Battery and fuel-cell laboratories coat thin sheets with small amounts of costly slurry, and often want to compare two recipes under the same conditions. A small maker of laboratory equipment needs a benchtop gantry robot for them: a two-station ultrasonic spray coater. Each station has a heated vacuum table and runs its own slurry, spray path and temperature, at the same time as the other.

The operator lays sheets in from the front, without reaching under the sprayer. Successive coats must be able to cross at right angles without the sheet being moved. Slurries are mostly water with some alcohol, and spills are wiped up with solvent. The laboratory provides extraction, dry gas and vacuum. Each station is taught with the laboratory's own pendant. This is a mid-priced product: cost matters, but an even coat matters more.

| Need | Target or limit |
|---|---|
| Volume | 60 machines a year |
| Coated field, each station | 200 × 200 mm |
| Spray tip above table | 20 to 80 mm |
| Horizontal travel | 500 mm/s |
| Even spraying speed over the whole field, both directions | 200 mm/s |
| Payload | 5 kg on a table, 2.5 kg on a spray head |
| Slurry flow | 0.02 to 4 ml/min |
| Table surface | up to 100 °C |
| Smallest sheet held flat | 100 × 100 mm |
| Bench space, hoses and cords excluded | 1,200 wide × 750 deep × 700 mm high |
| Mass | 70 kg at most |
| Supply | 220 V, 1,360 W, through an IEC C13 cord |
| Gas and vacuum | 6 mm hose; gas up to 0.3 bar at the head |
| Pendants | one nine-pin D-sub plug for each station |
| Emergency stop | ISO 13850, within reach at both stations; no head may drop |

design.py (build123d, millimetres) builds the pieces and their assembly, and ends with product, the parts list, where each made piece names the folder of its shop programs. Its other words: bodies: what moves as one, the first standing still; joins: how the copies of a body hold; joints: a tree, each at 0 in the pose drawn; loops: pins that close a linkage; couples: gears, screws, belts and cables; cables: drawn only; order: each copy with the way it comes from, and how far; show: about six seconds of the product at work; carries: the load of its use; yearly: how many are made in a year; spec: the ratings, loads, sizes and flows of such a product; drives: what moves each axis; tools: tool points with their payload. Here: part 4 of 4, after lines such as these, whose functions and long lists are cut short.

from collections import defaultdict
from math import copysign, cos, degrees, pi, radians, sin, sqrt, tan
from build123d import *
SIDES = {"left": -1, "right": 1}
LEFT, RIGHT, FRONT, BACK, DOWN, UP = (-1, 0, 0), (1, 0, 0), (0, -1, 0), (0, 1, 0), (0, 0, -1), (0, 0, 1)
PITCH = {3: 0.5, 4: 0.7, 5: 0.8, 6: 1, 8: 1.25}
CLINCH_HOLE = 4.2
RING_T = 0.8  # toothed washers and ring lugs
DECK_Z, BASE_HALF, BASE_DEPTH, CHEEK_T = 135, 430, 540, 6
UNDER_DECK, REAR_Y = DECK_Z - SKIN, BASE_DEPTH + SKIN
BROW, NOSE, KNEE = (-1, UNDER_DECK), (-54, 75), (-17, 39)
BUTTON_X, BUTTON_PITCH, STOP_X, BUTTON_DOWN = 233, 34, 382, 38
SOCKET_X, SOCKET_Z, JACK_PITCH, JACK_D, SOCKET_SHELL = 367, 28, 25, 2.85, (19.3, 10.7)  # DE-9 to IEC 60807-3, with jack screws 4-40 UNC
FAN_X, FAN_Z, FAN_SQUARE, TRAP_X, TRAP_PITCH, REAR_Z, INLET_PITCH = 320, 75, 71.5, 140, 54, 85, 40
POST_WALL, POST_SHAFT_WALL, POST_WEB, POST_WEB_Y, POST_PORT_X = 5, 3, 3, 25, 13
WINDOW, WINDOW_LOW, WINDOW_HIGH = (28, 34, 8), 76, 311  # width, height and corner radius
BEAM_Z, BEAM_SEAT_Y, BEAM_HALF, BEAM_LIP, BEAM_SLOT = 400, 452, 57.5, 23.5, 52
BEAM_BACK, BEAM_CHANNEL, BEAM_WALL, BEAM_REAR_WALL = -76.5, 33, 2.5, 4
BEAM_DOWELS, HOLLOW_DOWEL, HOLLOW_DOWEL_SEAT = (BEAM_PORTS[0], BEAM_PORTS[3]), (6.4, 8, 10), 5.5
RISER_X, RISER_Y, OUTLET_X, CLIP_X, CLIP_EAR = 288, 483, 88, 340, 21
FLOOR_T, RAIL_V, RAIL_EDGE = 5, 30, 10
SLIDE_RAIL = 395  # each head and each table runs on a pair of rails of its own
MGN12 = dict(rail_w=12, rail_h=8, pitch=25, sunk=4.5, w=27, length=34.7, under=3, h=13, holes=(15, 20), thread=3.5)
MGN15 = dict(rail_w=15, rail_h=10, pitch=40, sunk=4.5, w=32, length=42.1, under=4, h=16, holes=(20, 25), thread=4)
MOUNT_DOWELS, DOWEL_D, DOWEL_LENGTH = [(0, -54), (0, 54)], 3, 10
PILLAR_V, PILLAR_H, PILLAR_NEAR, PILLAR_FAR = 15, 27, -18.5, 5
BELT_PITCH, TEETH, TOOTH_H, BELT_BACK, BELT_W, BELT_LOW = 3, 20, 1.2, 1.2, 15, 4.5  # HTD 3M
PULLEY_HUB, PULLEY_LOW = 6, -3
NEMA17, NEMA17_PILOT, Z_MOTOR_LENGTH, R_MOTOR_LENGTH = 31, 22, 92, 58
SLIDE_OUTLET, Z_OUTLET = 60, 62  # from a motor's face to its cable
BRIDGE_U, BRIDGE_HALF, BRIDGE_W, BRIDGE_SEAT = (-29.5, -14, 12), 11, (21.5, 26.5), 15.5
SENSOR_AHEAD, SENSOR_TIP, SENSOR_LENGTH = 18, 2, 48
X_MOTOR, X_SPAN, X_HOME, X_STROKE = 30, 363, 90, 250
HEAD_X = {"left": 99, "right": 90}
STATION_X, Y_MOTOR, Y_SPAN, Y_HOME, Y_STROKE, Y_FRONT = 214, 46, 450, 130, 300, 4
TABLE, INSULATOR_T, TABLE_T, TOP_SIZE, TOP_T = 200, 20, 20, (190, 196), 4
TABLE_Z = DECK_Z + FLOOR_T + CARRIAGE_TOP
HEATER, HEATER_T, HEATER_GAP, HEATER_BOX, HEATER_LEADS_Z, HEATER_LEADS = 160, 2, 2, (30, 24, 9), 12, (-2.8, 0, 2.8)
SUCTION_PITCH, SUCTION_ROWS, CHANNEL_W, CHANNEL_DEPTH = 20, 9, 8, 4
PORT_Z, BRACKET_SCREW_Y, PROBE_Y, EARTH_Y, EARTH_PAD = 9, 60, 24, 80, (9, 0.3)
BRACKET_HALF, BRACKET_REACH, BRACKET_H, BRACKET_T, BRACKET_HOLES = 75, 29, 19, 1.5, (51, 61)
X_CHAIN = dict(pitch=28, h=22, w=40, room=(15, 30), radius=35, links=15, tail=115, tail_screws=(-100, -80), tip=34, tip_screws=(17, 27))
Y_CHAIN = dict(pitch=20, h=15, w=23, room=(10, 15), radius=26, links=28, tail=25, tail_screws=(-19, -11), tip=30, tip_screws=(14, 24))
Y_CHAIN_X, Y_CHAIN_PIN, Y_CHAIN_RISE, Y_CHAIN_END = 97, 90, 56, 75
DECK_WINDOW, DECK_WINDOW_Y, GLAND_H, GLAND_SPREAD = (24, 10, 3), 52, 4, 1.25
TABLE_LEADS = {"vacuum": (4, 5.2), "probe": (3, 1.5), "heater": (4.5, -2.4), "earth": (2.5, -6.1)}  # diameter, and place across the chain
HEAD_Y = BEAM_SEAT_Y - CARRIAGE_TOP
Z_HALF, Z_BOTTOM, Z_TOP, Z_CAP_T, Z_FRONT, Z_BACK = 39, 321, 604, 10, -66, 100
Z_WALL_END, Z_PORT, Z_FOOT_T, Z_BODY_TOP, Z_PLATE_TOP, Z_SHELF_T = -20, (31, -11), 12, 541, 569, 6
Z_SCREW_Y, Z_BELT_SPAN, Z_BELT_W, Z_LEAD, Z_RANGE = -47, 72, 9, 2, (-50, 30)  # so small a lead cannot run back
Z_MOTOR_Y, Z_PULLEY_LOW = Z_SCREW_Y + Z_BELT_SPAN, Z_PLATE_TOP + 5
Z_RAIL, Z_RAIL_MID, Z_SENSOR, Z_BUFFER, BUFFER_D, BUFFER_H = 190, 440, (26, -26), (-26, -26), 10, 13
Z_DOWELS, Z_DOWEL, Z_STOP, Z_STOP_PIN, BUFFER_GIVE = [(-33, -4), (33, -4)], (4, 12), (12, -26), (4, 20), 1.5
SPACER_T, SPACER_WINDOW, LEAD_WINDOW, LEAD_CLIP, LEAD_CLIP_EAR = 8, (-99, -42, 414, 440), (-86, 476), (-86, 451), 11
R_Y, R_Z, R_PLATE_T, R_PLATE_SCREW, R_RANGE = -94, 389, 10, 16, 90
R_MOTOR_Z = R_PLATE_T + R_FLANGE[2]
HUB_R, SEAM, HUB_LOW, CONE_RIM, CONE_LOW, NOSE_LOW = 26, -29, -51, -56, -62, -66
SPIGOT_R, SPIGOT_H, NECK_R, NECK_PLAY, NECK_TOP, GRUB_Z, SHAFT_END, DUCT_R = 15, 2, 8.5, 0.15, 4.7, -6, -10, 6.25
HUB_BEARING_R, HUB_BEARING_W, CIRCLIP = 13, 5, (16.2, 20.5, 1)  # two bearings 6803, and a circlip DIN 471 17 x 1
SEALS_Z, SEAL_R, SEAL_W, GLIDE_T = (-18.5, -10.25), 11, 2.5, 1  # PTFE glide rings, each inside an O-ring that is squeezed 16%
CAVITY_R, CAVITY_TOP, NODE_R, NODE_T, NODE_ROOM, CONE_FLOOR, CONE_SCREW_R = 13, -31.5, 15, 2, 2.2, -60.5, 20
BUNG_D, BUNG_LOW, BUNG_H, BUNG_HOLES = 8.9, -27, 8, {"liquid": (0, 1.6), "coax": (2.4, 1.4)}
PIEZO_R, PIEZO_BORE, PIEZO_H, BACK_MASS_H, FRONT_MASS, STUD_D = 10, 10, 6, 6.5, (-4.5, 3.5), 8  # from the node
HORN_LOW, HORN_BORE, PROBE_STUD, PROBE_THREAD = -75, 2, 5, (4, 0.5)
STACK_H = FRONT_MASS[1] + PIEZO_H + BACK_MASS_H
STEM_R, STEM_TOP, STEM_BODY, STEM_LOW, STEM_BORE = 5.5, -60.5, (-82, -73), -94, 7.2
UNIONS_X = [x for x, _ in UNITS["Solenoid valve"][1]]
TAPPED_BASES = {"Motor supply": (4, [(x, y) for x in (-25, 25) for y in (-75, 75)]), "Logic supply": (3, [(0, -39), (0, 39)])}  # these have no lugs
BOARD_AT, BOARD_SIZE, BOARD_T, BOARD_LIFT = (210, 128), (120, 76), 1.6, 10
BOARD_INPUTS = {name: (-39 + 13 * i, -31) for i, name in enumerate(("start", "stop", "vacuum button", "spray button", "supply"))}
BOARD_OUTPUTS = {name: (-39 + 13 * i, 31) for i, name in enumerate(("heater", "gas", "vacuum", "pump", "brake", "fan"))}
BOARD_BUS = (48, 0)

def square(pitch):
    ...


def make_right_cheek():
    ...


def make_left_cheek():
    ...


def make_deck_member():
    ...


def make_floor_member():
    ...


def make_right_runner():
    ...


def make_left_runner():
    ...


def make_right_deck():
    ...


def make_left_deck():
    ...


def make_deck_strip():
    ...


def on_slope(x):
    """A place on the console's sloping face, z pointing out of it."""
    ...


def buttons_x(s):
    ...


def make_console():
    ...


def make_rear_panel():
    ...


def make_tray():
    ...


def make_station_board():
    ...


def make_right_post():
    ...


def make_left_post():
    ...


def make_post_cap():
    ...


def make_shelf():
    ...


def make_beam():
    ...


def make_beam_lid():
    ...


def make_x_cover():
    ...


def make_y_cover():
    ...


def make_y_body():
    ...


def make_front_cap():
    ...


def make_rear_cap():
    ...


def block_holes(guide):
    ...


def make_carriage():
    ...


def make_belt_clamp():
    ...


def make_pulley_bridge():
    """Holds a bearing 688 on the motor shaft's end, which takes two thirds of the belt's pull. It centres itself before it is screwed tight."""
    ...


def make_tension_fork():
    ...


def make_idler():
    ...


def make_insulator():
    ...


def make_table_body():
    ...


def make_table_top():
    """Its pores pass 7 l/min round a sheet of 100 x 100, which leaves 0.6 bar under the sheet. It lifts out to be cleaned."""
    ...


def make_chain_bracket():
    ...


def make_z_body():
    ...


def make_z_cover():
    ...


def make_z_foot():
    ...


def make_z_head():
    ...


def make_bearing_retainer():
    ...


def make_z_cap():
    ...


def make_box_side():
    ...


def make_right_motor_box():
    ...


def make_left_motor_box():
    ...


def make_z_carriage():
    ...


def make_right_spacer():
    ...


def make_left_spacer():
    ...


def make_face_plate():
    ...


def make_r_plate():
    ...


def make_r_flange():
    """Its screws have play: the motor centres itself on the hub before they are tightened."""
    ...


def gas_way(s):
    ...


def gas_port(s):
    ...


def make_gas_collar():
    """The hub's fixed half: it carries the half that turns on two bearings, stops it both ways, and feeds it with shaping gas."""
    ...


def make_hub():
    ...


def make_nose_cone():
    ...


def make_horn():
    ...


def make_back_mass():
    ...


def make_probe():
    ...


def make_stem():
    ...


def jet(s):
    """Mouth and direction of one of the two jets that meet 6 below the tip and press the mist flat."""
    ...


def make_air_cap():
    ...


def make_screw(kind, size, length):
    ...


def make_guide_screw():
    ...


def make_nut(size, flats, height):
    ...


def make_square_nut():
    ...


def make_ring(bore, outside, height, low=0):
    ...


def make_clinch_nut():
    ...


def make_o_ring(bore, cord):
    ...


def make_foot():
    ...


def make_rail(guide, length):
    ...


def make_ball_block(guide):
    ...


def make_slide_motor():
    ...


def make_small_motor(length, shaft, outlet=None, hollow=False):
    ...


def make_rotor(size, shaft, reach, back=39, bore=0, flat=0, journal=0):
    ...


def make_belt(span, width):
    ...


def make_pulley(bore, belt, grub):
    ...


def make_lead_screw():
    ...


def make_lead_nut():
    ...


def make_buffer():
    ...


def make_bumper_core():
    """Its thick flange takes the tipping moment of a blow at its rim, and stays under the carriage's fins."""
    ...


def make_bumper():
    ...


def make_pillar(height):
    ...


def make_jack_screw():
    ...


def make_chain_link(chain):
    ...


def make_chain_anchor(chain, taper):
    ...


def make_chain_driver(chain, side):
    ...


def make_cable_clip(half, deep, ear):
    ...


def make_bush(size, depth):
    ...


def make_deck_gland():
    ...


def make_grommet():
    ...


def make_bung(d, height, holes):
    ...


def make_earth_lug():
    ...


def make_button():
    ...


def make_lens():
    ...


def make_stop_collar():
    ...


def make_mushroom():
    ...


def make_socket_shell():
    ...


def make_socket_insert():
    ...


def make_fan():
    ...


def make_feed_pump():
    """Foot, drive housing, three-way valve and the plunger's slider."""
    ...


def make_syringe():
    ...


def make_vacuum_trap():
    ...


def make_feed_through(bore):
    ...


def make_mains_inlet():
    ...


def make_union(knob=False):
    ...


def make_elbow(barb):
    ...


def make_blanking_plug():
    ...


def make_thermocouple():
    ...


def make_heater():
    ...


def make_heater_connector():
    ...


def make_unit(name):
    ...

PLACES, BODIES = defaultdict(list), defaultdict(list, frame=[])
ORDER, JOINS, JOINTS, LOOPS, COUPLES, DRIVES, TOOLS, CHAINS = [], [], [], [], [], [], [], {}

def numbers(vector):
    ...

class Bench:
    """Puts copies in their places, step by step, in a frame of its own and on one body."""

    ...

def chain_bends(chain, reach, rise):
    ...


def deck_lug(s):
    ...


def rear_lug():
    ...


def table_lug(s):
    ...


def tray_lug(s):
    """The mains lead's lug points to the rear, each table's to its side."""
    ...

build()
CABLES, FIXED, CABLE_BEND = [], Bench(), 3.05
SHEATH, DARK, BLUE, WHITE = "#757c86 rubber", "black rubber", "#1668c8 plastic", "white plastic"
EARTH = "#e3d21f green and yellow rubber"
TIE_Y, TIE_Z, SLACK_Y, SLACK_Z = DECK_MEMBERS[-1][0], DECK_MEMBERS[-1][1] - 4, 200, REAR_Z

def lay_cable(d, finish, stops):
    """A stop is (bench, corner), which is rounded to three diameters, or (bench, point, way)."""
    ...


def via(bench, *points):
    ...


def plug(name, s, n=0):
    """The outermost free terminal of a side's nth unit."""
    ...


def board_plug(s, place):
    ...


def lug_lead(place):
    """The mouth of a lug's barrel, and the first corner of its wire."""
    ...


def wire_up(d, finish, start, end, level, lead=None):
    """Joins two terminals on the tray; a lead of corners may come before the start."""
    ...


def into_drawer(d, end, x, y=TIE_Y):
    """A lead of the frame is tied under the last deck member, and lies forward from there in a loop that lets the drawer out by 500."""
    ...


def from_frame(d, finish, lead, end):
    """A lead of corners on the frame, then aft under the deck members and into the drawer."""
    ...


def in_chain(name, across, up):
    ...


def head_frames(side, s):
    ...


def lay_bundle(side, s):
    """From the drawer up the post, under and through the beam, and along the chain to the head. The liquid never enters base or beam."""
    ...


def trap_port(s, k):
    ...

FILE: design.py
def lay_table_leads(side, s):
    """From the drawer up through the deck's gland, and along the chain to the table's side."""
    table, wall = Bench(body=f"{side} table"), STATION_X - TABLE / 2
    low, port, arch = DECK_Z + Y_CHAIN["h"] / 2, TABLE_Z + INSULATOR_T + PORT_Z, DECK_Z + GLAND_H + 14
    high, terminal = low + Y_CHAIN_RISE, Y_HOME - sum(BRACKET_HOLES) / 2
    sources = {"vacuum": trap_port(s, 1), "probe": plug("Controller", s), "heater": plug("Heater relay", s), "earth": lug_lead(tray_lug(s))[1]}
    for name, (d, across) in TABLE_LEADS.items():
        x, hole = s * (Y_CHAIN_X + across), s * (Y_CHAIN_X + GLAND_SPREAD * across)
        ends = {"vacuum": [(x, Y_HOME + 42, high), (s * (wall - 6), Y_HOME + 24, port), (s * (wall - 6), Y_HOME + 12, port)],
                "probe": [(x, Y_HOME - PROBE_Y, port), (s * (wall - BRACKET_T - 4), Y_HOME - PROBE_Y, port)]}.get(name, [(x, terminal + 11, high)])
        start = lug_lead(tray_lug(s))[:1] * (name == "earth")
        rise = [(hole, DECK_WINDOW_Y, TIE_Z), (hole, DECK_WINDOW_Y, arch), (x, DECK_WINDOW_Y + 18, arch), (x, Y_CHAIN_PIN, low)]
        lay_cable(d, EARTH if name == "earth" else DARK, via(FIXED, *start, *into_drawer(d, sources[name], hole)[::-1], *rise)
                  + in_chain(f"{side} Y", -s * across, 0) + [(table, (x, Y_HOME + Y_CHAIN_END - 15, high), FRONT)] + via(table, *ends))
    for k, finish, across in zip((-1, 0, 1), (EARTH, WHITE, WHITE), HEATER_LEADS):  # the heater's own sleeved leads loop under the bracket
        x, y, z, front = s * (Y_CHAIN_X + 6 * k), Y_HOME - across, TABLE_Z + HEATER_LEADS_Z, Y_HOME - BRACKET_HALF - 7
        lay_cable(2.2, finish, via(table, (x, terminal - 11, high), (x, front, high), (x, front, z), (x, y, z), (s * (STATION_X - HEATER / 2), y, z)))
    x, (mouth, corner) = s * (Y_CHAIN_X - 6), lug_lead(table_lug(s))
    lay_cable(2.2, EARTH, via(table, mouth, corner, (x, *corner[1:]), (x, terminal - 11, corner[2])))


def wire_frame(s):
    x, outlet, sensor = s * STATION_X, DECK_Z - SLIDE_OUTLET, Y_HOME - SENSOR_AHEAD
    from_frame(6, SHEATH, [(x, Y_MOTOR + 34, outlet), (x, 170, outlet), (x + s * 8, 240, TIE_Z)], plug("Stepper driver", s, 1))
    tail = DECK_Z + FLOOR_T + SENSOR_TIP - SENSOR_LENGTH
    from_frame(3, SHEATH, [(x, sensor, tail), (x, sensor, tail - 11), (x, sensor + 50, TIE_Z)], plug("Controller", s))
    behind = lambda x, depth: on_slope(x).from_local_coords((0, 0, -depth))
    for x, place in zip(buttons_x(s), BOARD_INPUTS.values()):
        lane = s * max(abs(x), STATION_X + 40)
        from_frame(2.5, SHEATH, [behind(x, 28), behind(x, 36), (lane, 16, 74), (lane, 110, TIE_Z)], board_plug(s, place))
    from_frame(4, DARK, [behind(s * STOP_X, 40), behind(s * STOP_X, 52), (s * STOP_X, 110, TIE_Z)], plug("Safety relay", s))
    x, y = s * SOCKET_X, KNEE[0] + 8
    from_frame(4, SHEATH, [(x, y, SOCKET_Z), (x, y + 12.5, SOCKET_Z), (x, y + 12.5, 62), (x, 110, TIE_Z)], plug("Controller", s))
    mouth, corner = lug_lead(deck_lug(s))
    from_frame(2.5, EARTH, [mouth, corner, (*corner[:2], TIE_Z)], plug("Terminal strip", s))


def wire_station(s):
    """The motors' and the heater's power pass a pole of the other side's contactor, and then one of their own side's."""
    wire_up(5, DARK, plug("Motor supply", s), plug("Terminal strip", s), 77)
    for source in ("Motor supply", "Terminal strip"):
        wire_up(4, DARK, plug(source, s), plug("Contactor", -s), 83)
        wire_up(4, DARK, plug("Contactor", -s), plug("Contactor", s), 87)
    wire_up(4, DARK, plug("Contactor", s), plug("Heater relay", s), 83)
    wire_up(3, SHEATH, plug("Safety relay", s), plug("Contactor", s), 80)
    for n in range(4):
        wire_up(4, DARK, plug("Contactor", s), plug("Stepper driver", s, n), 83)
        wire_up(4, SHEATH, plug("Controller", s), plug("Stepper driver", s, n), 77)
    wire_up(3, SHEATH, plug("Controller", s), plug("Generator", s), 75)
    wire_up(4, SHEATH, board_plug(s, BOARD_BUS), plug("Controller", s), 68)
    wire_up(3, DARK, plug("Generator", s), plug("Safety relay", s), 76)
    wire_up(3, DARK, plug("Logic supply", s), plug("Controller", s), 72)
    wire_up(3, DARK, plug("Safety relay", s), board_plug(s, BOARD_INPUTS["supply"]), 79)
    wire_up(3, SHEATH, plug("Controller", s), plug("Safety relay", s), 82)

    outputs = {name: board_plug(s, place) for name, place in BOARD_OUTPUTS.items()}
    for name, unit, n in (("heater", "Heater relay", 0), ("gas", "Solenoid valve", 0), ("vacuum", "Solenoid valve", 1), ("pump", "Controller", 0),
                          ("brake", "Stepper driver", 2)):
        wire_up(2.5, WHITE, outputs[name], plug(unit, s, n), 70 + n)
    (x, y, z), end = outputs["fan"], (s * FAN_X, BASE_DEPTH - 24, FAN_Z)
    for dx, finish in ((-1.25, "red rubber"), (1.25, DARK)):
        way = [(x, y, z), (x, y, FAN_Z), (x, 420, FAN_Z), (end[0], end[1] - 12, FAN_Z), end]
        lay_cable(1.6, finish, via(FIXED, *(Vector(p) + Vector(dx, 0, 0) for p in way)))
    for d, (x, y, z), n in (*((6, (s * x, REAR_Y - 18, REAR_Z), n) for n, x in enumerate(UNIONS_X)), (4, trap_port(s, -1), 1)):
        port = plug("Solenoid valve", s, n)
        lay_cable(d, BLUE, via(FIXED, (x, y, z), (x, y - 42, z), (*port[:2], z), port))


def wire_mains():
    end = plug("Terminal strip", 1)
    lay_cable(6, DARK, via(FIXED, (0, REAR_Y - 42, REAR_Z), (0, REAR_Y - 60, REAR_Z), (*end[:2], REAR_Z), end))
    wire_up(5, DARK, plug("Terminal strip", 1), plug("Logic supply", 1), 87)
    mouth, corner = lug_lead(tray_lug(0))
    wire_up(2.5, EARTH, corner, plug("Terminal strip", -1), 60, [mouth, corner])
    mouth, corner = lug_lead(rear_lug())
    wire_up(2.5, EARTH, (corner[0], 470), plug("Terminal strip", -1), corner[2], [mouth, corner])
    wire_up(3, DARK, plug("Logic supply", 1), plug("Safety relay", 1), 76)


def cables():
    for side, s in SIDES.items():
        lay_bundle(side, s)
        lay_table_leads(side, s)
        wire_frame(s)
        wire_station(s)
    wire_mains()
    return CABLES



def pose(x, y, z, r):
    values = {}
    for side, s in SIDES.items():
        values |= {f"{side} X": x[side], f"{side} Y": y, f"{side} Z": z, f"{side} R": s * r}
        for name in (f"{side} X", f"{side} Y"):
            chain, reach, rise, links = CHAINS[name]
            for link, now, drawn in zip(links, chain_bends(chain, reach + values[name], rise), chain_bends(chain, reach, rise)):
                if link.body != "frame":
                    values[link.body] = round(now - drawn, 3)
    return values


def show():
    inner, middle, outer = ({side: place - x for side, x in HEAD_X.items()} for place in (X_HOME, STATION_X, X_HOME + X_STROKE))
    start, far_edge = dict.fromkeys(SIDES, 0), HEAD_Y + R_Y - Y_HOME - TABLE / 2
    stages = [(start, 0, 0, 0), (inner, Y_STROKE, 0, R_RANGE), (inner, Y_STROKE, -20, R_RANGE), (outer, Y_STROKE, -20, R_RANGE),
              (outer, Y_STROKE - 30, -20, R_RANGE), (middle, Y_STROKE - 30, -20, R_RANGE), (middle, Y_STROKE - 30, -20, 0),
              (middle, far_edge, -20, 0), (middle, far_edge, -10, -R_RANGE / 2)]
    steps = []
    for (xa, *a), (xb, *b), seconds in zip(stages, stages[1:], (0.8, 1, 1.2, 0.3, 0.7, 0.5, 1, 0.5)):
        count = int(max(abs(xb["left"] - xa["left"]), abs(b[0] - a[0])) / 5.5) + 1
        for t in (i / count for i in range(1, count + 1)):
            x = {side: xa[side] + t * (xb[side] - xa[side]) for side in SIDES}
            steps.append({"move": pose(x, *(p + t * (q - p) for p, q in zip(a, b))), "seconds": seconds / count, "steady": count > 1})
    return steps


# ---------------------------------------------------------------- parts list

def thread(male, d, start, end, pitch=None):
    return {"male": male, "d": d, "pitch": pitch or PITCH[d], "from": numbers(start), "to": numbers(end)}


def tapped_for(points, d, z0, z1):
    return [thread(False, d, (x, y, z0), (x, y, z1)) for x, y in points]


def on_axis(male, d, z0, z1, pitch=None):
    return [thread(male, d, (0, 0, z0), (0, 0, z1), pitch)]


def bought(name, material, finish, grams, threads=()):
    return {"bought": name, "material": material, "finish": finish, "grams": grams, **({"threads": threads} if threads else {})}


BAR, PROFILE, PLATE, STAINLESS = "aluminium 6061-T6", "aluminium 6063-T6", "aluminium 5052-H32", "stainless steel 304"
BRIGHT, GREY, BLACK = "#e9ebee anodised aluminium", "#778094 paint", "#17181c anodised aluminium"
MADE = {
    **dict.fromkeys(("Left cheek", "Right cheek", "Post cap"), (PLATE, GREY)),
    **dict.fromkeys(("Left post", "Right post"), (PROFILE, GREY)),
    **dict.fromkeys(("Deck member", "Floor member", "Left runner", "Right runner"), (PROFILE, "aluminium")),
    **dict.fromkeys(("Console", "Left deck", "Right deck", "Deck strip", "Shelf", "Chain bracket", "Bearing retainer"), (STAINLESS, "stainless steel")),
    **dict.fromkeys(("Beam", "X cover", "Y cover", "Y body", "Z body", "Z cover"), (PROFILE, BRIGHT)),
    **dict.fromkeys(("Beam lid", "Front cap", "Rear cap", "R flange"), (PLATE, BRIGHT)),
    **dict.fromkeys(("Left motor box", "Right motor box", "Box side"), (PLATE, GREY)),
    **dict.fromkeys(("Belt clamp", "Tension fork", "Idler", "Pulley bridge"), (BAR, BRIGHT)),
    **dict.fromkeys(("Z foot", "Z head", "Z cap", "Z carriage", "Left spacer", "Right spacer", "R plate"), (BAR, BRIGHT)),
    **dict.fromkeys(("Table body", "Nose cone", "Air cap"), (BAR, BLACK)),
    **dict.fromkeys(("Gas collar", "Hub"), (BAR, "chrome")),
    **dict.fromkeys(("Horn", "Probe"), ("titanium grade 2", "titanium")),
    "Carriage": (PROFILE, BLACK),
    **dict.fromkeys(("Face plate", "Tray"), (PLATE, "aluminium")),
    "Rear panel": ("galvanised steel DX51D", "zinc steel"),
    "Insulator": ("phenolic laminate", "#a3d2d6 plastic"),
    "Back mass": ("stainless steel 303", "stainless steel"),
    "Stem": (BAR, "#3fa9a3 anodised aluminium"),
    "Station board": ("FR4", "green plastic"),
}
PLANNED_THREADS = {
    "Horn": on_axis(True, STUD_D, FRONT_MASS[1] + PIEZO_H - 1.5, STACK_H, 1)
            + on_axis(False, PROBE_THREAD[0], HORN_LOW - HUB_LOW, HORN_LOW - HUB_LOW + PROBE_STUD + 1, PROBE_THREAD[1]),
    "Back mass": on_axis(False, STUD_D, 0, BACK_MASS_H, 1),
    "Probe": on_axis(True, PROBE_THREAD[0], 0.9, PROBE_STUD, PROBE_THREAD[1]),
    "Nose cone": on_axis(False, 10, NOSE_LOW, CONE_FLOOR, 1),
    "Stem": on_axis(True, 10, STEM_BODY[1] + 1.5, STEM_TOP, 1) + on_axis(True, 10, STEM_LOW, STEM_BODY[0] - 2, 1),
    "Air cap": on_axis(False, 10, STEM_LOW - 2, STEM_BODY[0], 1),
}
STANDARD = {"Cap": "ISO4762", "Button": "ISO7380", "Sunk": "ISO10642", "Set": "ISO4026"}
STEPPER_57 = "closed-loop stepper motor NEMA 23, 1.2 N m, 3 A, encoder 1000 lines, with long shaft 8 x 31.5"
STEPPER_Z = "closed-loop stepper motor NEMA 17, 0.5 N m, 2 A, encoder 1000 lines, power-off brake 24 V"
STEPPER_R = "hollow-shaft stepper motor NEMA 17, 0.3 N m, 1.5 A, encoder 1000 lines with index"
LEAD_SCREW, BUMPER = "trapezoidal screw Tr12x2, ends machined, with brass flanged nut 24 x 40", "urethane bumper 12 x 20 on a flanged steel sleeve"
BIG_CHAIN, SMALL_CHAIN = "cable chain 15 x 30, R35, ends with cable ties", "cable chain 10 x 15, R25, ends with cable ties"
STOP, SOCKET = "emergency stop button 22 mm, 2 NC, 6 A", "D-sub socket DE-9"
PUMP = "syringe pump 10 ml with three-way valve, stepper drive, RS-485, 0.01 to 5 ml/min, 24 V 12 W"
SLIDE_GUIDE, Z_GUIDE = "linear guide MGN12C", "linear guide MGN15C"


def guide_block(name, guide, grams):
    return bought(name, "steel", "steel", grams, tapped_for(block_holes(guide), 3, guide["h"], guide["h"] - guide["thread"]))


def pulley(bore, width, grub, grams):
    grub_hole = [thread(False, grub, (9, 0, PULLEY_HUB / 2), (bore / 2, 0, PULLEY_HUB / 2))]
    return bought(f"timing pulley HTD 3M, 20 teeth, for belt {width}, bore {bore}", "aluminium", "aluminium", grams, grub_hole)


def belt(span, width, grams, kind="open"):
    return bought(f"timing belt HTD {2 * span + TEETH * BELT_PITCH}-3M-{width}, {kind}", "TPU", "black rubber", grams)


def elbow(hose):
    return bought(f"banjo elbow M5 with sealing washers, for hose {hose} mm", "brass", "nickel", 5, on_axis(True, 5, 0, -5))


def supply(name, title, grams):
    size, holes = TAPPED_BASES[name]
    return bought(title, "aluminium", "aluminium", grams, tapped_for(holes, size, 0, 5))


def pillar(height):
    return bought(f"hexagon pillar M3 x {height}, male and female", "brass", "nickel", 4, on_axis(True, 3, 0, -4.5) + on_axis(False, 3, height, height - 8))


BOUGHT = {
    **{name: {"bought": f"{STANDARD[name.split()[0]]} {name.split()[-1]}"} for name in PLACES if " screw M" in name},
    "Sunk screw M3x8": {"bought": "ISO10642 M3x8", "finish": "blackened steel"},
    **{f"Set screw M4x{length}": {"bought": f"ISO4026 M4x{length} A2", "finish": "stainless steel"} for length in (4, 5)},
    "Face screw": {"bought": "ISO4762 M4x12", "finish": "stainless steel"},
    "Red screw": {"bought": "ISO4762 M4x8", "finish": "red paint"},
    **{f"Nut M{d}": {"bought": f"ISO4032 M{d}"} for d in (4, 8)},
    **{f"Thin nut M{d}x1": {"bought": f"ISO4035 M{d}x1"} for d in (8, 10, 12)},
    **{f"Bearing {size} {ring}": {"bought": f"BEARING {size}"} for size in (608, 685, 688, 6803) for ring in ("inner", "outer")},
    # The hardened kind that is made for stainless sheet
    **{name: {"bought": size, "material": "stainless steel 420", "finish": "stainless steel"}
       for name, size in (("Clinch nut", "CLINCH M3"), ("Stud", "STUD M4x10"), ("Earth stud", "STUD M4x12"))},
    "Dowel": {"bought": f"ISO2338 {DOWEL_D}x{DOWEL_LENGTH}"},
    "Post dowel": {"bought": "ISO2338 6x12"},
    "Z dowel": {"bought": "ISO2338 {}x{}".format(*Z_DOWEL)},
    "Stop pin": {"bought": "ISO2338 {}x{}".format(*Z_STOP_PIN)},
    "Standoff": {"bought": f"STANDOFF M3x{BOARD_LIFT}"},
    "Idler pin": {"bought": "ISO2338 5x24"},
    "Neck seal": {"bought": "ORING 18.77x1.78", "material": "rubber NBR"},
    "Node seal": {"bought": "ORING 26x1.5", "material": "rubber FKM"},
    "Glide ring": bought("PTFE glide ring 17 x 19 x 2.3 for a rotary seal", "PTFE", "white plastic", 0.3),
    "Circlip": {**bought("circlip DIN 471 17 x 1", "spring steel", "blackened steel", 0.8), "flexible": True},
    "Stud sleeve": bought("PTFE insulating sleeve 8 x 10 x 5.8", "PTFE", "white plastic", 0.4),
    "Hollow dowel": bought("hollow dowel 8 x 6.4 x 10", "steel", "steel", 1.4),
    "Guide screw": bought("shoulder screw 4 x 16, M3", "stainless steel", "stainless steel", 2.5, on_axis(True, 3, 0, -4)),
    "Idler spacer": bought("spacer ring 5 x 7 x 4", "steel", "steel", 0.6),
    "Lock washer": bought("toothed lock washer DIN 6798 A 4.3", "steel", "zinc steel", 0.2),
    "Earth lug": bought("crimp ring lug M4, 1.5 mm2", "copper", "tin", 0.8),
    "Window bush": bought("oval cable bush 28 x 34", "rubber", "black rubber", 2),
    "Beam bush": bought("oval cable bush 28 x 34, long", "rubber", "black rubber", 4),
    "Deck gland": bought("liquid-tight entry grommet 24 x 10 for four leads", "rubber FKM", "black rubber", 4),
    "Heater gland": bought("three-hole sealing insert 10 mm", "silicone", "white rubber", 0.5),
    "Grommet": bought("push-in grommet 8 x 4", "rubber", "black rubber", 0.4),
    "Shaft bung": bought("slit two-hole sealing insert for a bore of 8", "silicone", "white rubber", 0.4),
    "Foot": bought("rubber foot 38 x 15 with steel washer", "rubber", "black rubber", 18),
    "X rail": bought(SLIDE_GUIDE, "steel", "steel", 257),
    "Y rail": bought(SLIDE_GUIDE, "steel", "steel", 257),
    "Z rail": bought(Z_GUIDE, "steel", "steel", 200),
    "X ball block": guide_block(SLIDE_GUIDE, MGN12, 34),
    "Y ball block": guide_block(SLIDE_GUIDE, MGN12, 34),
    "Z ball block": guide_block(Z_GUIDE, MGN15, 59),
    "Slide motor": bought(STEPPER_57, "steel", "black paint", 700),
    "Slide rotor": bought(STEPPER_57, "steel", "steel", 160),
    "Z motor": bought(STEPPER_Z, "steel", "black paint", 500, tapped_for(square(NEMA17), 3, 0, -5)),
    "Z rotor": bought(STEPPER_Z, "steel", "steel", 80),
    "R motor": bought(STEPPER_R, "steel", "black paint", 280, tapped_for(square(NEMA17), 3, 0, -5)),
    "R rotor": bought(STEPPER_R, "steel", "steel", 80),
    "Slide pulley": pulley(8, BELT_W, 4, 14),
    "Z pulley": pulley(5, Z_BELT_W, 3, 12),
    "X belt": belt(X_SPAN, BELT_W, 28),
    "Y belt": belt(Y_SPAN, BELT_W, 35),
    "Z belt": belt(Z_BELT_SPAN, Z_BELT_W, 5, "endless"),
    "Lead screw": bought(LEAD_SCREW, "steel", "steel", 195, on_axis(True, 8, Z_PLATE_TOP - Z_BOTTOM - 1.5, Z_PULLEY_LOW - Z_BOTTOM, 1)),
    "Lead nut": bought(LEAD_SCREW, "brass", "nickel", 165),
    "Buffer": bought("urethane buffer 10 x 13 with stud M3", "TPU", "black rubber", 1.5, on_axis(True, 3, 0, -4)),
    "Bumper": bought(BUMPER, "TPU", "black rubber", 1.5),
    "Bumper core": bought(BUMPER, "steel", "zinc steel", 6.2),
    "Cover pillar": pillar(PILLAR_H),
    "Cap pillar": pillar(Z_TOP - Z_CAP_T - Z_PLATE_TOP),
    "Home sensor": bought("inductive proximity sensor M8, 3 mm on all metals, 24 V, NPN", "brass", "nickel", 14, on_axis(True, 8, 0, SENSOR_LENGTH, 1)),
    "X chain link": bought(BIG_CHAIN, "PA6-GF30", "black plastic", 11),
    "X chain anchor": bought(BIG_CHAIN, "PA6-GF30", "black plastic", 32),
    "X chain driver": bought(BIG_CHAIN, "PA6-GF30", "black plastic", 12),
    "Y chain link": bought(SMALL_CHAIN, "PA6-GF30", "black plastic", 4),
    "Y chain anchor": bought(SMALL_CHAIN, "PA6-GF30", "black plastic", 8),
    "Y chain driver": bought(SMALL_CHAIN, "PA6-GF30", "black plastic", 5),
    "Cable clip": bought("cable clip 25 x 15", "PA6", "white plastic", 2),
    "Lead clip": bought("cable clip 10 x 7", "PA6", "black plastic", 1),
    **{f"{colour} button": bought(f"{colour.lower()} push button 16 mm, 24 V 2 A", "stainless steel", "stainless steel", 12, on_axis(True, 16, 0, -12, 1))
       for colour in ("Green", "Red", "Pale")},
    **{f"{colour} lens": bought(f"{colour.lower()} push button 16 mm, 24 V 2 A", "PC", f"{shade} plastic", 1)
       for colour, shade in (("Green", "#1f9a84"), ("Red", "#b81f4b"), ("Pale", "#ecebdc"))},
    "Button nut": bought("panel nut M16 x 1", "brass", "nickel", 3, on_axis(False, 16, 0, 3, 1)),
    "Stop collar": bought(STOP, "PA6", "#f0e23c plastic", 30, on_axis(True, 22, 0, -12, 1)),
    "Mushroom": bought(STOP, "PC", "#d5323c plastic", 6),
    "Stop nut": bought("panel nut M22 x 1", "PA6", "black plastic", 2, on_axis(False, 22, 0, 4, 1)),
    "Socket shell": bought(SOCKET, "steel", "nickel", 6),
    "Socket insert": bought(SOCKET, "PBT-GF30", "#17408f plastic", 2),
    "Jack screw": bought("D-sub jack screw, 4-40 UNC inside, stud M3", "brass", "nickel", 1, on_axis(True, 3, 0, -6)),
    "Jack nut": bought("square nut DIN 562 M3", "steel", "zinc steel", 0.3, on_axis(False, 3, 0, -1.8)),
    "Fan": bought("fan 80 x 25, 24 V 2 W", "PBT-GF30", "black plastic", 80),
    "Feed pump": bought(PUMP, "aluminium", "grey paint", 850),
    "Syringe": bought(PUMP, "glass", "clear", 45),
    "Liquid union": bought("bulkhead union M8 x 1 for tube 1.6 mm", "stainless steel 316", "stainless steel", 7, on_axis(True, 8, 0, -9, 1)),
    "Coax union": bought("bulkhead coupler M8 x 1 for two MMCX plugs", "brass", "nickel", 7, on_axis(True, 8, 0, -9, 1)),
    "Vacuum trap": bought("panel vacuum filter with catch bowl, for hose 4 mm", "PP", "white plastic", 60),
    "Table top": bought("porous ceramic vacuum plate 190 x 196 x 4, pores of 2 microns, edges sealed", "ceramic", "#d8d8cf plastic", 350),
    "Mains inlet": bought("IEC C14 inlet 250 V 10 A with switch, fuse and filter", "PA6 V0", "black plastic", 90),
    "Gas regulator": bought("bulkhead flow regulator 6 mm with locking knob", "brass", "nickel", 28, on_axis(True, 12, 0, -18, 1)),
    "Bulkhead union": bought("bulkhead push-in union 6 mm", "brass", "nickel", 16, on_axis(True, 12, 0, -18, 1)),
    "Gas elbow": elbow(6),
    "Vacuum elbow": elbow(4),
    "Blanking plug": bought("blanking plug M5 with sealing washer", "brass", "nickel", 2, on_axis(True, 5, 0, -5)),
    "Thermocouple": bought("screw-in thermocouple type K, M4", "stainless steel", "stainless steel", 2, on_axis(True, 4, 0, -7)),
    "Heater": bought("heating mat 230 V 400 W with thermostat, thermal fuse and sleeved leads", "silicone", "#b5482f rubber", 90),
    "Heater connector": bought("sealed connector IP67, 2 poles and earth, 250 V 10 A", "PPS-GF40", "white plastic", 12),
    "Piezo stack": bought("two piezo rings PZT-8, 20 x 10 x 3, with electrode foils", "ceramic", "#cfc49a plastic", 11),
    "Motor supply": supply("Motor supply", "power supply 230 V to 36 V, 350 W", 760),
    "Logic supply": supply("Logic supply", "power supply 230 V to 24 V, 108 W", 340),
    "Stepper driver": bought("closed-loop stepper driver 24 to 48 V, 5 A", "aluminium", "black paint", 240),
    "Controller": bought("four-axis motion controller 24 V with temperature input and RS-485 pump port", "steel", "dark grey paint", 320),
    "Generator": bought("ultrasonic generator that finds and tracks resonance from 55 to 65 kHz, 24 V 15 W", "aluminium", "aluminium", 230),
    "Heater relay": bought("solid-state relay 230 V 10 A", "PBT-GF30 V0", "black plastic", 90),
    "Solenoid valve": bought("solenoid valve 3/2 for gas and vacuum, 24 V 2 W", "aluminium", "#2b5fa8 paint", 70),
    "Safety relay": bought("two-channel safety relay 24 V, contacts 24 V 6 A", "PA6 V0", "yellow plastic", 260),
    "Contactor": bought("four-pole mini contactor with mirror contact, 230 V 20 A, 48 V DC 16 A, coil 24 V 3 W", "PA6 V0", "grey plastic", 190),
    "Terminal strip": bought("mains terminal strip 250 V 15 A", "PA6 V0", "grey plastic", 40),
}


def flows():
    """Shaping gas through the right atomiser to a jet, and the vacuum under the right table's top; the slurry stays in its tube as far as the tip."""
    (*_, nozzle), (mouth, way) = head_frames("right", 1), jet(1)
    port = (STATION_X - TABLE / 2 - 6, Y_HOME + 10, TABLE_Z + INSULATOR_T + PORT_Z)
    channel = (STATION_X, Y_HOME, TABLE_Z + INSULATOR_T + TABLE_T - TOP_T - CHANNEL_DEPTH / 2)
    return [{"of": "air", "bar": 0.3, "in": nozzle.point(gas_port(1) - gas_way(1) * 8), "out": nozzle.point(mouth - way * 1.5), "bore": 0.5},
            {"of": "air", "bar": 0.8, "in": list(channel), "out": list(port), "bore": 0.8}]


def copies(name, piece):
    return [place * piece for place in PLACES[name]]


if __name__ == "__main__":
    assembly = Compound(children=[
        *copies("Left cheek", make_left_cheek()),  # Left cheek
        *copies("Deck member", make_deck_member()),  # Deck member
        *copies("Floor member", make_floor_member()),  # Floor member
        *copies("Right cheek", make_right_cheek()),  # Right cheek
        *copies("Left post", make_left_post()),  # Left post
        *copies("Post cap", make_post_cap()),  # Post cap
        *copies("Shelf", make_shelf()),  # Shelf
        *copies("Right post", make_right_post()),  # Right post
        *copies("Console", make_console()),  # Console
        *copies("Rear panel", make_rear_panel()),  # Rear panel
        *copies("Left deck", make_left_deck()),  # Left deck
        *copies("Right deck", make_right_deck()),  # Right deck
        *copies("Deck strip", make_deck_strip()),  # Deck strip
        *copies("Left runner", make_left_runner()),  # Left runner

        *copies("Right runner", make_right_runner()),  # Right runner
        *copies("Y body", make_y_body()),  # Y body
        *copies("Idler", make_idler()),  # Idler
        *copies("Tension fork", make_tension_fork()),  # Tension fork
        *copies("Pulley bridge", make_pulley_bridge()),  # Pulley bridge
        *copies("Carriage", make_carriage()),  # Carriage
        *copies("Belt clamp", make_belt_clamp()),  # Belt clamp
        *copies("Y cover", make_y_cover()),  # Y cover
        *copies("Front cap", make_front_cap()),  # Front cap
        *copies("Rear cap", make_rear_cap()),  # Rear cap
        *copies("Insulator", make_insulator()),  # Insulator
        *copies("Table body", make_table_body()),  # Table body
        *copies("Chain bracket", make_chain_bracket()),  # Chain bracket
        *copies("Beam", make_beam()),  # Beam
        *copies("X cover", make_x_cover()),  # X cover
        *copies("Beam lid", make_beam_lid()),  # Beam lid
        *copies("Z body", make_z_body()),  # Z body
        *copies("Z carriage", make_z_carriage()),  # Z carriage
        *copies("Z foot", make_z_foot()),  # Z foot
        *copies("Z head", make_z_head()),  # Z head
        *copies("Bearing retainer", make_bearing_retainer()),  # Bearing retainer
        *copies("Z cover", make_z_cover()),  # Z cover
        *copies("Left motor box", make_left_motor_box()),  # Left motor box
        *copies("Box side", make_box_side()),  # Box side
        *copies("Z cap", make_z_cap()),  # Z cap
        *copies("R plate", make_r_plate()),  # R plate
        *copies("R flange", make_r_flange()),  # R flange
        *copies("Gas collar", make_gas_collar()),  # Gas collar
        *copies("Hub", make_hub()),  # Hub
        *copies("Horn", make_horn()),  # Horn
        *copies("Back mass", make_back_mass()),  # Back mass
        *copies("Probe", make_probe()),  # Probe
        *copies("Nose cone", make_nose_cone()),  # Nose cone
        *copies("Stem", make_stem()),  # Stem
        *copies("Air cap", make_air_cap()),  # Air cap
        *copies("Left spacer", make_left_spacer()),  # Left spacer
        *copies("Right spacer", make_right_spacer()),  # Right spacer
        *copies("Face plate", make_face_plate()),  # Face plate
        *copies("Right motor box", make_right_motor_box()),  # Right motor box
        *copies("Tray", make_tray()),  # Tray
        *copies("Station board", make_station_board()),  # Station board
        *copies("Nut M8", make_nut(8, 13, 6.8)),  # Nut M8
        *copies("Post dowel", make_ring(0, 6, 12)),  # Post dowel
        *copies("Hollow dowel", make_ring(*HOLLOW_DOWEL)),  # Hollow dowel
        *copies("Beam bush", make_bush(WINDOW, BEAM_HALF - BEAM_CHANNEL)),  # Beam bush
        *copies("Window bush", make_bush(WINDOW, POST_WALL)),  # Window bush
        *copies("Green button", make_button()),  # Green button
        *copies("Green lens", make_lens()),  # Green lens
        *copies("Button nut", make_nut(16, 19, 3)),  # Button nut
        *copies("Red button", make_button()),  # Red button
        *copies("Red lens", make_lens()),  # Red lens
        *copies("Pale button", make_button()),  # Pale button
        *copies("Pale lens", make_lens()),  # Pale lens
        *copies("Stop collar", make_stop_collar()),  # Stop collar
        *copies("Mushroom", make_mushroom()),  # Mushroom
        *copies("Stop nut", make_nut(22, 27, 4)),  # Stop nut
        *copies("Clinch nut", make_clinch_nut()),  # Clinch nut
        *copies("Socket shell", make_socket_shell()),  # Socket shell
        *copies("Socket insert", make_socket_insert()),  # Socket insert
        *copies("Jack screw", make_jack_screw()),  # Jack screw
        *copies("Jack nut", make_square_nut()),  # Jack nut
        *copies("Earth stud", make_ring(0, 4, 12)),  # Earth stud
        *copies("Lock washer", make_ring(4.3, 8, RING_T)),  # Lock washer
        *copies("Earth lug", make_earth_lug()),  # Earth lug
        *copies("Nut M4", make_nut(4, 7, 3.2)),  # Nut M4
        *copies("Mains inlet", make_mains_inlet()),  # Mains inlet
        *copies("Fan", make_fan()),  # Fan
        *copies("Feed pump", make_feed_pump()),  # Feed pump
        *copies("Syringe", make_syringe()),  # Syringe
        *copies("Vacuum trap", make_vacuum_trap()),  # Vacuum trap
        *copies("Grommet", make_grommet()),  # Grommet
        *copies("Gas regulator", make_union(knob=True)),  # Gas regulator
        *copies("Bulkhead union", make_union()),  # Bulkhead union
        *copies("Thin nut M12x1", make_nut(12, 18, 6)),  # Thin nut M12x1
        *copies("Stud", make_ring(0, 4, 10)),  # Stud
        *copies("Deck gland", make_deck_gland()),  # Deck gland
        *copies("Y rail", make_rail(MGN12, SLIDE_RAIL)),  # Y rail
        *copies("Slide motor", make_slide_motor()),  # Slide motor
        *copies("Slide rotor", make_rotor(57, 8, FLOOR_T + BRIDGE_W[1], journal=6)),  # Slide rotor
        *copies("Slide pulley", make_pulley(8, BELT_W, 4)),  # Slide pulley
        *copies("Y ball block", make_ball_block(MGN12)),  # Y ball block
        *copies("Bearing 685 inner", make_ring(5, 6.9, 5)),  # Bearing 685 inner
        *copies("Bearing 685 outer", make_ring(7, 11, 5)),  # Bearing 685 outer
        *copies("Idler spacer", make_ring(5.05, 6.8, 4)),  # Idler spacer
        *copies("Idler pin", make_ring(0, 5, 24)),  # Idler pin
        *copies("Guide screw", make_guide_screw()),  # Guide screw
        *copies("Bearing 688 inner", make_ring(8, 10.5, 5)),  # Bearing 688 inner
        *copies("Bearing 688 outer", make_ring(10.6, 16, 5)),  # Bearing 688 outer
        *copies("Y belt", make_belt(Y_SPAN, BELT_W)),  # Y belt
        *copies("Bumper core", make_bumper_core()),  # Bumper core
        *copies("Bumper", make_bumper()),  # Bumper
        *copies("Cover pillar", make_pillar(PILLAR_H)),  # Cover pillar
        *copies("Home sensor", make_ring(0, 8, SENSOR_LENGTH)),  # Home sensor
        *copies("Thin nut M8x1", make_nut(8, 13, 4)),  # Thin nut M8x1
        *copies("Dowel", make_ring(0, DOWEL_D, DOWEL_LENGTH)),  # Dowel
        *copies("Heater", make_heater()),  # Heater
        *copies("Heater gland", make_bung(10, 6, [(across, 2.2) for across in HEATER_LEADS])),  # Heater gland
        *copies("Table top", make_table_top()),  # Table top
        *copies("Y chain anchor", make_chain_anchor(Y_CHAIN, 0)),  # Y chain anchor
        *copies("Thermocouple", make_thermocouple()),  # Thermocouple
        *copies("Vacuum elbow", make_elbow(3)),  # Vacuum elbow
        *copies("Y chain driver", make_chain_driver(Y_CHAIN, 1)),  # Y chain driver
        *copies("Heater connector", make_heater_connector()),  # Heater connector
        *copies("Y chain link", make_chain_link(Y_CHAIN)),  # Y chain link
        *copies("X rail", make_rail(MGN12, SLIDE_RAIL)),  # X rail
        *copies("X ball block", make_ball_block(MGN12)),  # X ball block
        *copies("X belt", make_belt(X_SPAN, BELT_W)),  # X belt
        *copies("Cable clip", make_cable_clip(12.5, 15, CLIP_EAR)),  # Cable clip
        *copies("Lead clip", make_cable_clip(5, 7, LEAD_CLIP_EAR)),  # Lead clip
        *copies("Z dowel", make_ring(0, *Z_DOWEL)),  # Z dowel
        *copies("Stop pin", make_ring(0, *Z_STOP_PIN)),  # Stop pin
        *copies("Z rail", make_rail(MGN15, Z_RAIL)),  # Z rail
        *copies("Z ball block", make_ball_block(MGN15)),  # Z ball block
        *copies("Buffer", make_buffer()),  # Buffer
        *copies("Bearing 608 inner", make_ring(8, 12.5, 7)),  # Bearing 608 inner
        *copies("Bearing 608 outer", make_ring(12.6, 22, 7)),  # Bearing 608 outer
        *copies("Lead screw", make_lead_screw()),  # Lead screw
        *copies("Lead nut", make_lead_nut()),  # Lead nut
        *copies("Z motor", make_small_motor(Z_MOTOR_LENGTH, 5, Z_OUTLET)),  # Z motor
        *copies("Z rotor", make_rotor(42, 5, 24)),  # Z rotor
        *copies("Z pulley", make_pulley(5, Z_BELT_W, 3)),  # Z pulley
        *copies("X chain anchor", make_chain_anchor(X_CHAIN, 32)),  # X chain anchor
        *copies("X chain driver", make_chain_driver(X_CHAIN, -1)),  # X chain driver
        *copies("Z belt", make_belt(Z_BELT_SPAN, Z_BELT_W)),  # Z belt
        *copies("Cap pillar", make_pillar(Z_TOP - Z_CAP_T - Z_PLATE_TOP)),  # Cap pillar
        *copies("X chain link", make_chain_link(X_CHAIN)),  # X chain link
        *copies("Liquid union", make_feed_through(1.6)),  # Liquid union
        *copies("Coax union", make_feed_through(1.4)),  # Coax union
        *copies("R motor", make_small_motor(R_MOTOR_LENGTH, 8, hollow=True)),  # R motor
        *copies("R rotor", make_rotor(42, 8, R_MOTOR_Z - SHAFT_END, R_MOTOR_LENGTH, 5, 180)),  # R rotor
        *copies("Shaft bung", make_bung(BUNG_D, BUNG_H, BUNG_HOLES.values())),  # Shaft bung
        *copies("Neck seal", make_o_ring(18.77, 1.78)),  # Neck seal
        *copies("Glide ring", make_ring(2 * NECK_R, 2 * (NECK_R + GLIDE_T), SEAL_W - 0.2, 0.1 - SEAL_W / 2)),  # Glide ring
        *copies("Bearing 6803 inner", make_ring(2 * NECK_R, 19.8, HUB_BEARING_W)),  # Bearing 6803 inner
        *copies("Bearing 6803 outer", make_ring(19.9, 2 * HUB_BEARING_R, HUB_BEARING_W)),  # Bearing 6803 outer
        *copies("Circlip", make_ring(*CIRCLIP)),  # Circlip
        *copies("Blanking plug", make_blanking_plug()),  # Blanking plug
        *copies("Gas elbow", make_elbow(4.4)),  # Gas elbow
        *copies("Piezo stack", make_ring(PIEZO_BORE, 2 * PIEZO_R, PIEZO_H)),  # Piezo stack
        *copies("Stud sleeve", make_ring(STUD_D, PIEZO_BORE - 0.05, PIEZO_H - 0.2)),  # Stud sleeve
        *copies("Node seal", make_o_ring(26, 1.5)),  # Node seal
        *copies("Thin nut M10x1", make_nut(10, 16, 5)),  # Thin nut M10x1
        *copies("Face screw", make_screw("Cap", 4, 12)),  # Face screw
        *copies("Red screw", make_screw("Cap", 4, 8)),  # Red screw
        *copies("Standoff", make_ring(3, CLINCH_HOLE, BOARD_LIFT)),  # Standoff
        *copies("Motor supply", make_unit("Motor supply")),  # Motor supply
        *copies("Stepper driver", make_unit("Stepper driver")),  # Stepper driver
        *copies("Controller", make_unit("Controller")),  # Controller
        *copies("Generator", make_unit("Generator")),  # Generator
        *copies("Heater relay", make_unit("Heater relay")),  # Heater relay
        *copies("Solenoid valve", make_unit("Solenoid valve")),  # Solenoid valve
        *copies("Logic supply", make_unit("Logic supply")),  # Logic supply
        *copies("Safety relay", make_unit("Safety relay")),  # Safety relay
        *copies("Contactor", make_unit("Contactor")),  # Contactor
        *copies("Terminal strip", make_unit("Terminal strip")),  # Terminal strip
        *copies("Foot", make_foot()),  # Foot
        *copies("Button screw M3x5", make_screw("Button", 3, 5)),  # Button screw M3x5
        *copies("Button screw M3x6", make_screw("Button", 3, 6)),  # Button screw M3x6
        *copies("Button screw M3x8", make_screw("Button", 3, 8)),  # Button screw M3x8
        *copies("Button screw M3x16", make_screw("Button", 3, 16)),  # Button screw M3x16
        *copies("Button screw M4x5", make_screw("Button", 4, 5)),  # Button screw M4x5
        *copies("Button screw M4x6", make_screw("Button", 4, 6)),  # Button screw M4x6
        *copies("Button screw M4x8", make_screw("Button", 4, 8)),  # Button screw M4x8
        *copies("Button screw M4x10", make_screw("Button", 4, 10)),  # Button screw M4x10
        *copies("Button screw M4x12", make_screw("Button", 4, 12)),  # Button screw M4x12
        *copies("Button screw M4x25", make_screw("Button", 4, 25)),  # Button screw M4x25
        *copies("Button screw M4x30", make_screw("Button", 4, 30)),  # Button screw M4x30
        *copies("Button screw M5x10", make_screw("Button", 5, 10)),  # Button screw M5x10
        *copies("Cap screw M3x6", make_screw("Cap", 3, 6)),  # Cap screw M3x6
        *copies("Cap screw M3x8", make_screw("Cap", 3, 8)),  # Cap screw M3x8
        *copies("Cap screw M3x10", make_screw("Cap", 3, 10)),  # Cap screw M3x10
        *copies("Cap screw M3x12", make_screw("Cap", 3, 12)),  # Cap screw M3x12
        *copies("Cap screw M4x8", make_screw("Cap", 4, 8)),  # Cap screw M4x8
        *copies("Cap screw M4x10", make_screw("Cap", 4, 10)),  # Cap screw M4x10
        *copies("Cap screw M4x12", make_screw("Cap", 4, 12)),  # Cap screw M4x12
        *copies("Cap screw M4x16", make_screw("Cap", 4, 16)),  # Cap screw M4x16
        *copies("Cap screw M4x20", make_screw("Cap", 4, 20)),  # Cap screw M4x20
        *copies("Cap screw M4x30", make_screw("Cap", 4, 30)),  # Cap screw M4x30
        *copies("Cap screw M5x25", make_screw("Cap", 5, 25)),  # Cap screw M5x25
        *copies("Cap screw M6x10", make_screw("Cap", 6, 10)),  # Cap screw M6x10
        *copies("Cap screw M6x14", make_screw("Cap", 6, 14)),  # Cap screw M6x14
        *copies("Cap screw M6x25", make_screw("Cap", 6, 25)),  # Cap screw M6x25
        *copies("Cap screw M8x20", make_screw("Cap", 8, 20)),  # Cap screw M8x20
        *copies("Cap screw M8x25", make_screw("Cap", 8, 25)),  # Cap screw M8x25
        *copies("Set screw M3x5", make_screw("Set", 3, 5)),  # Set screw M3x5
        *copies("Set screw M4x4", make_screw("Set", 4, 4)),  # Set screw M4x4
        *copies("Set screw M4x5", make_screw("Set", 4, 5)),  # Set screw M4x5
        *copies("Sunk screw M3x8", make_screw("Sunk", 3, 8)),  # Sunk screw M3x8
        *copies("Sunk screw M3x16", make_screw("Sunk", 3, 16)),  # Sunk screw M3x16
        *copies("Sunk screw M4x12", make_screw("Sunk", 4, 12)),  # Sunk screw M4x12
        *copies("Sunk screw M4x16", make_screw("Sunk", 4, 16)),  # Sunk screw M4x16
        *copies("Sunk screw M5x12", make_screw("Sunk", 5, 12)),  # Sunk screw M5x12
        *copies("Sunk screw M5x14", make_screw("Sunk", 5, 14)),  # Sunk screw M5x14
        *copies("Sunk screw M5x16", make_screw("Sunk", 5, 16)),  # Sunk screw M5x16
    ])

product = {
    "name": "Dual-station ultrasonic spray coater",
    "yearly": 60,
    "pieces": {
        **{name: {"folder": name.lower().replace(" ", "_"), "material": material, "finish": finish,
                  **({"threads": PLANNED_THREADS[name]} if name in PLANNED_THREADS else {})} for name, (material, finish) in MADE.items()},
        **BOUGHT,
    },
    "bodies": dict(BODIES),
    # Set screws, lock nuts and the screws of everything that moves go in with medium thread-locker.
    "joins": JOINS,
    "joints": JOINTS,
    "loops": LOOPS,
    "couples": COUPLES,
    "drives": DRIVES,
    "tools": TOOLS,
    # Rails. Mains 220 V, 6.2 A, fused 10 A: inlet > terminal strip > logic supply and motor supplies, and > both contactors > heater relays.
    # 36 V, 9.7 A from each motor supply > both contactors > four drivers (X, Y: 3 A; Z: 2 A; R: 1.5 A), each with one hybrid cable to motor and encoder.
    # 24 V, 4.5 A from the logic supply, of which 4 A are drawn > safety relay and controllers, and > safety relay > contactors, station boards, generators.
    # The station board switches heater relay, gas and vacuum valves, the pump port's 24 V, Z brake (in the Z motor's cable) and fan, and reads the buttons.
    # The controller reads the home sensors, the thermocouple and the pendant's socket, and sets the pump's flow by RS-485.
    # R homes gently against its stop pin, and then on the first index of its encoder.
    # Either stop button opens the safety relay, which drops the two contactors in series and watches their mirror contacts: the drivers lose their
    # 36 V at once, heaters, generators, pumps and valves go dead, and the Z brakes close. The pendant resets it; the supplies stay on, so no inrush flows.
    # Earth: terminal strip > studs in tray, both halves of the deck and rear panel; tray stud > a bare pad on each table body.
    # Gas (up to 0.3 bar at the head) and vacuum come from the shop's lines; each pump fills from the user's bottle through a loose tube.
    # Whatever moves is high-flex cable for chains, rated for a radius of 5 diameters.
    "cables": cables(),
    "order": ORDER,
    "show": show(),
    "carries": [{"on": [f"{name}-{n}"], "newtons": load} for name, load in (("Table top", 50), ("Face plate", 25)) for n in (1, 2)],
    "spec": {
        "grams": 55000,
        "volts": 220,
        "watts": 1360,
        "hot": {f"{name}-{n}": heat for name, heat in (("Heater", 120), ("Heater connector", 90), ("Heater relay", 50)) for n in (1, 2)},
        "flows": flows(),
    },
}
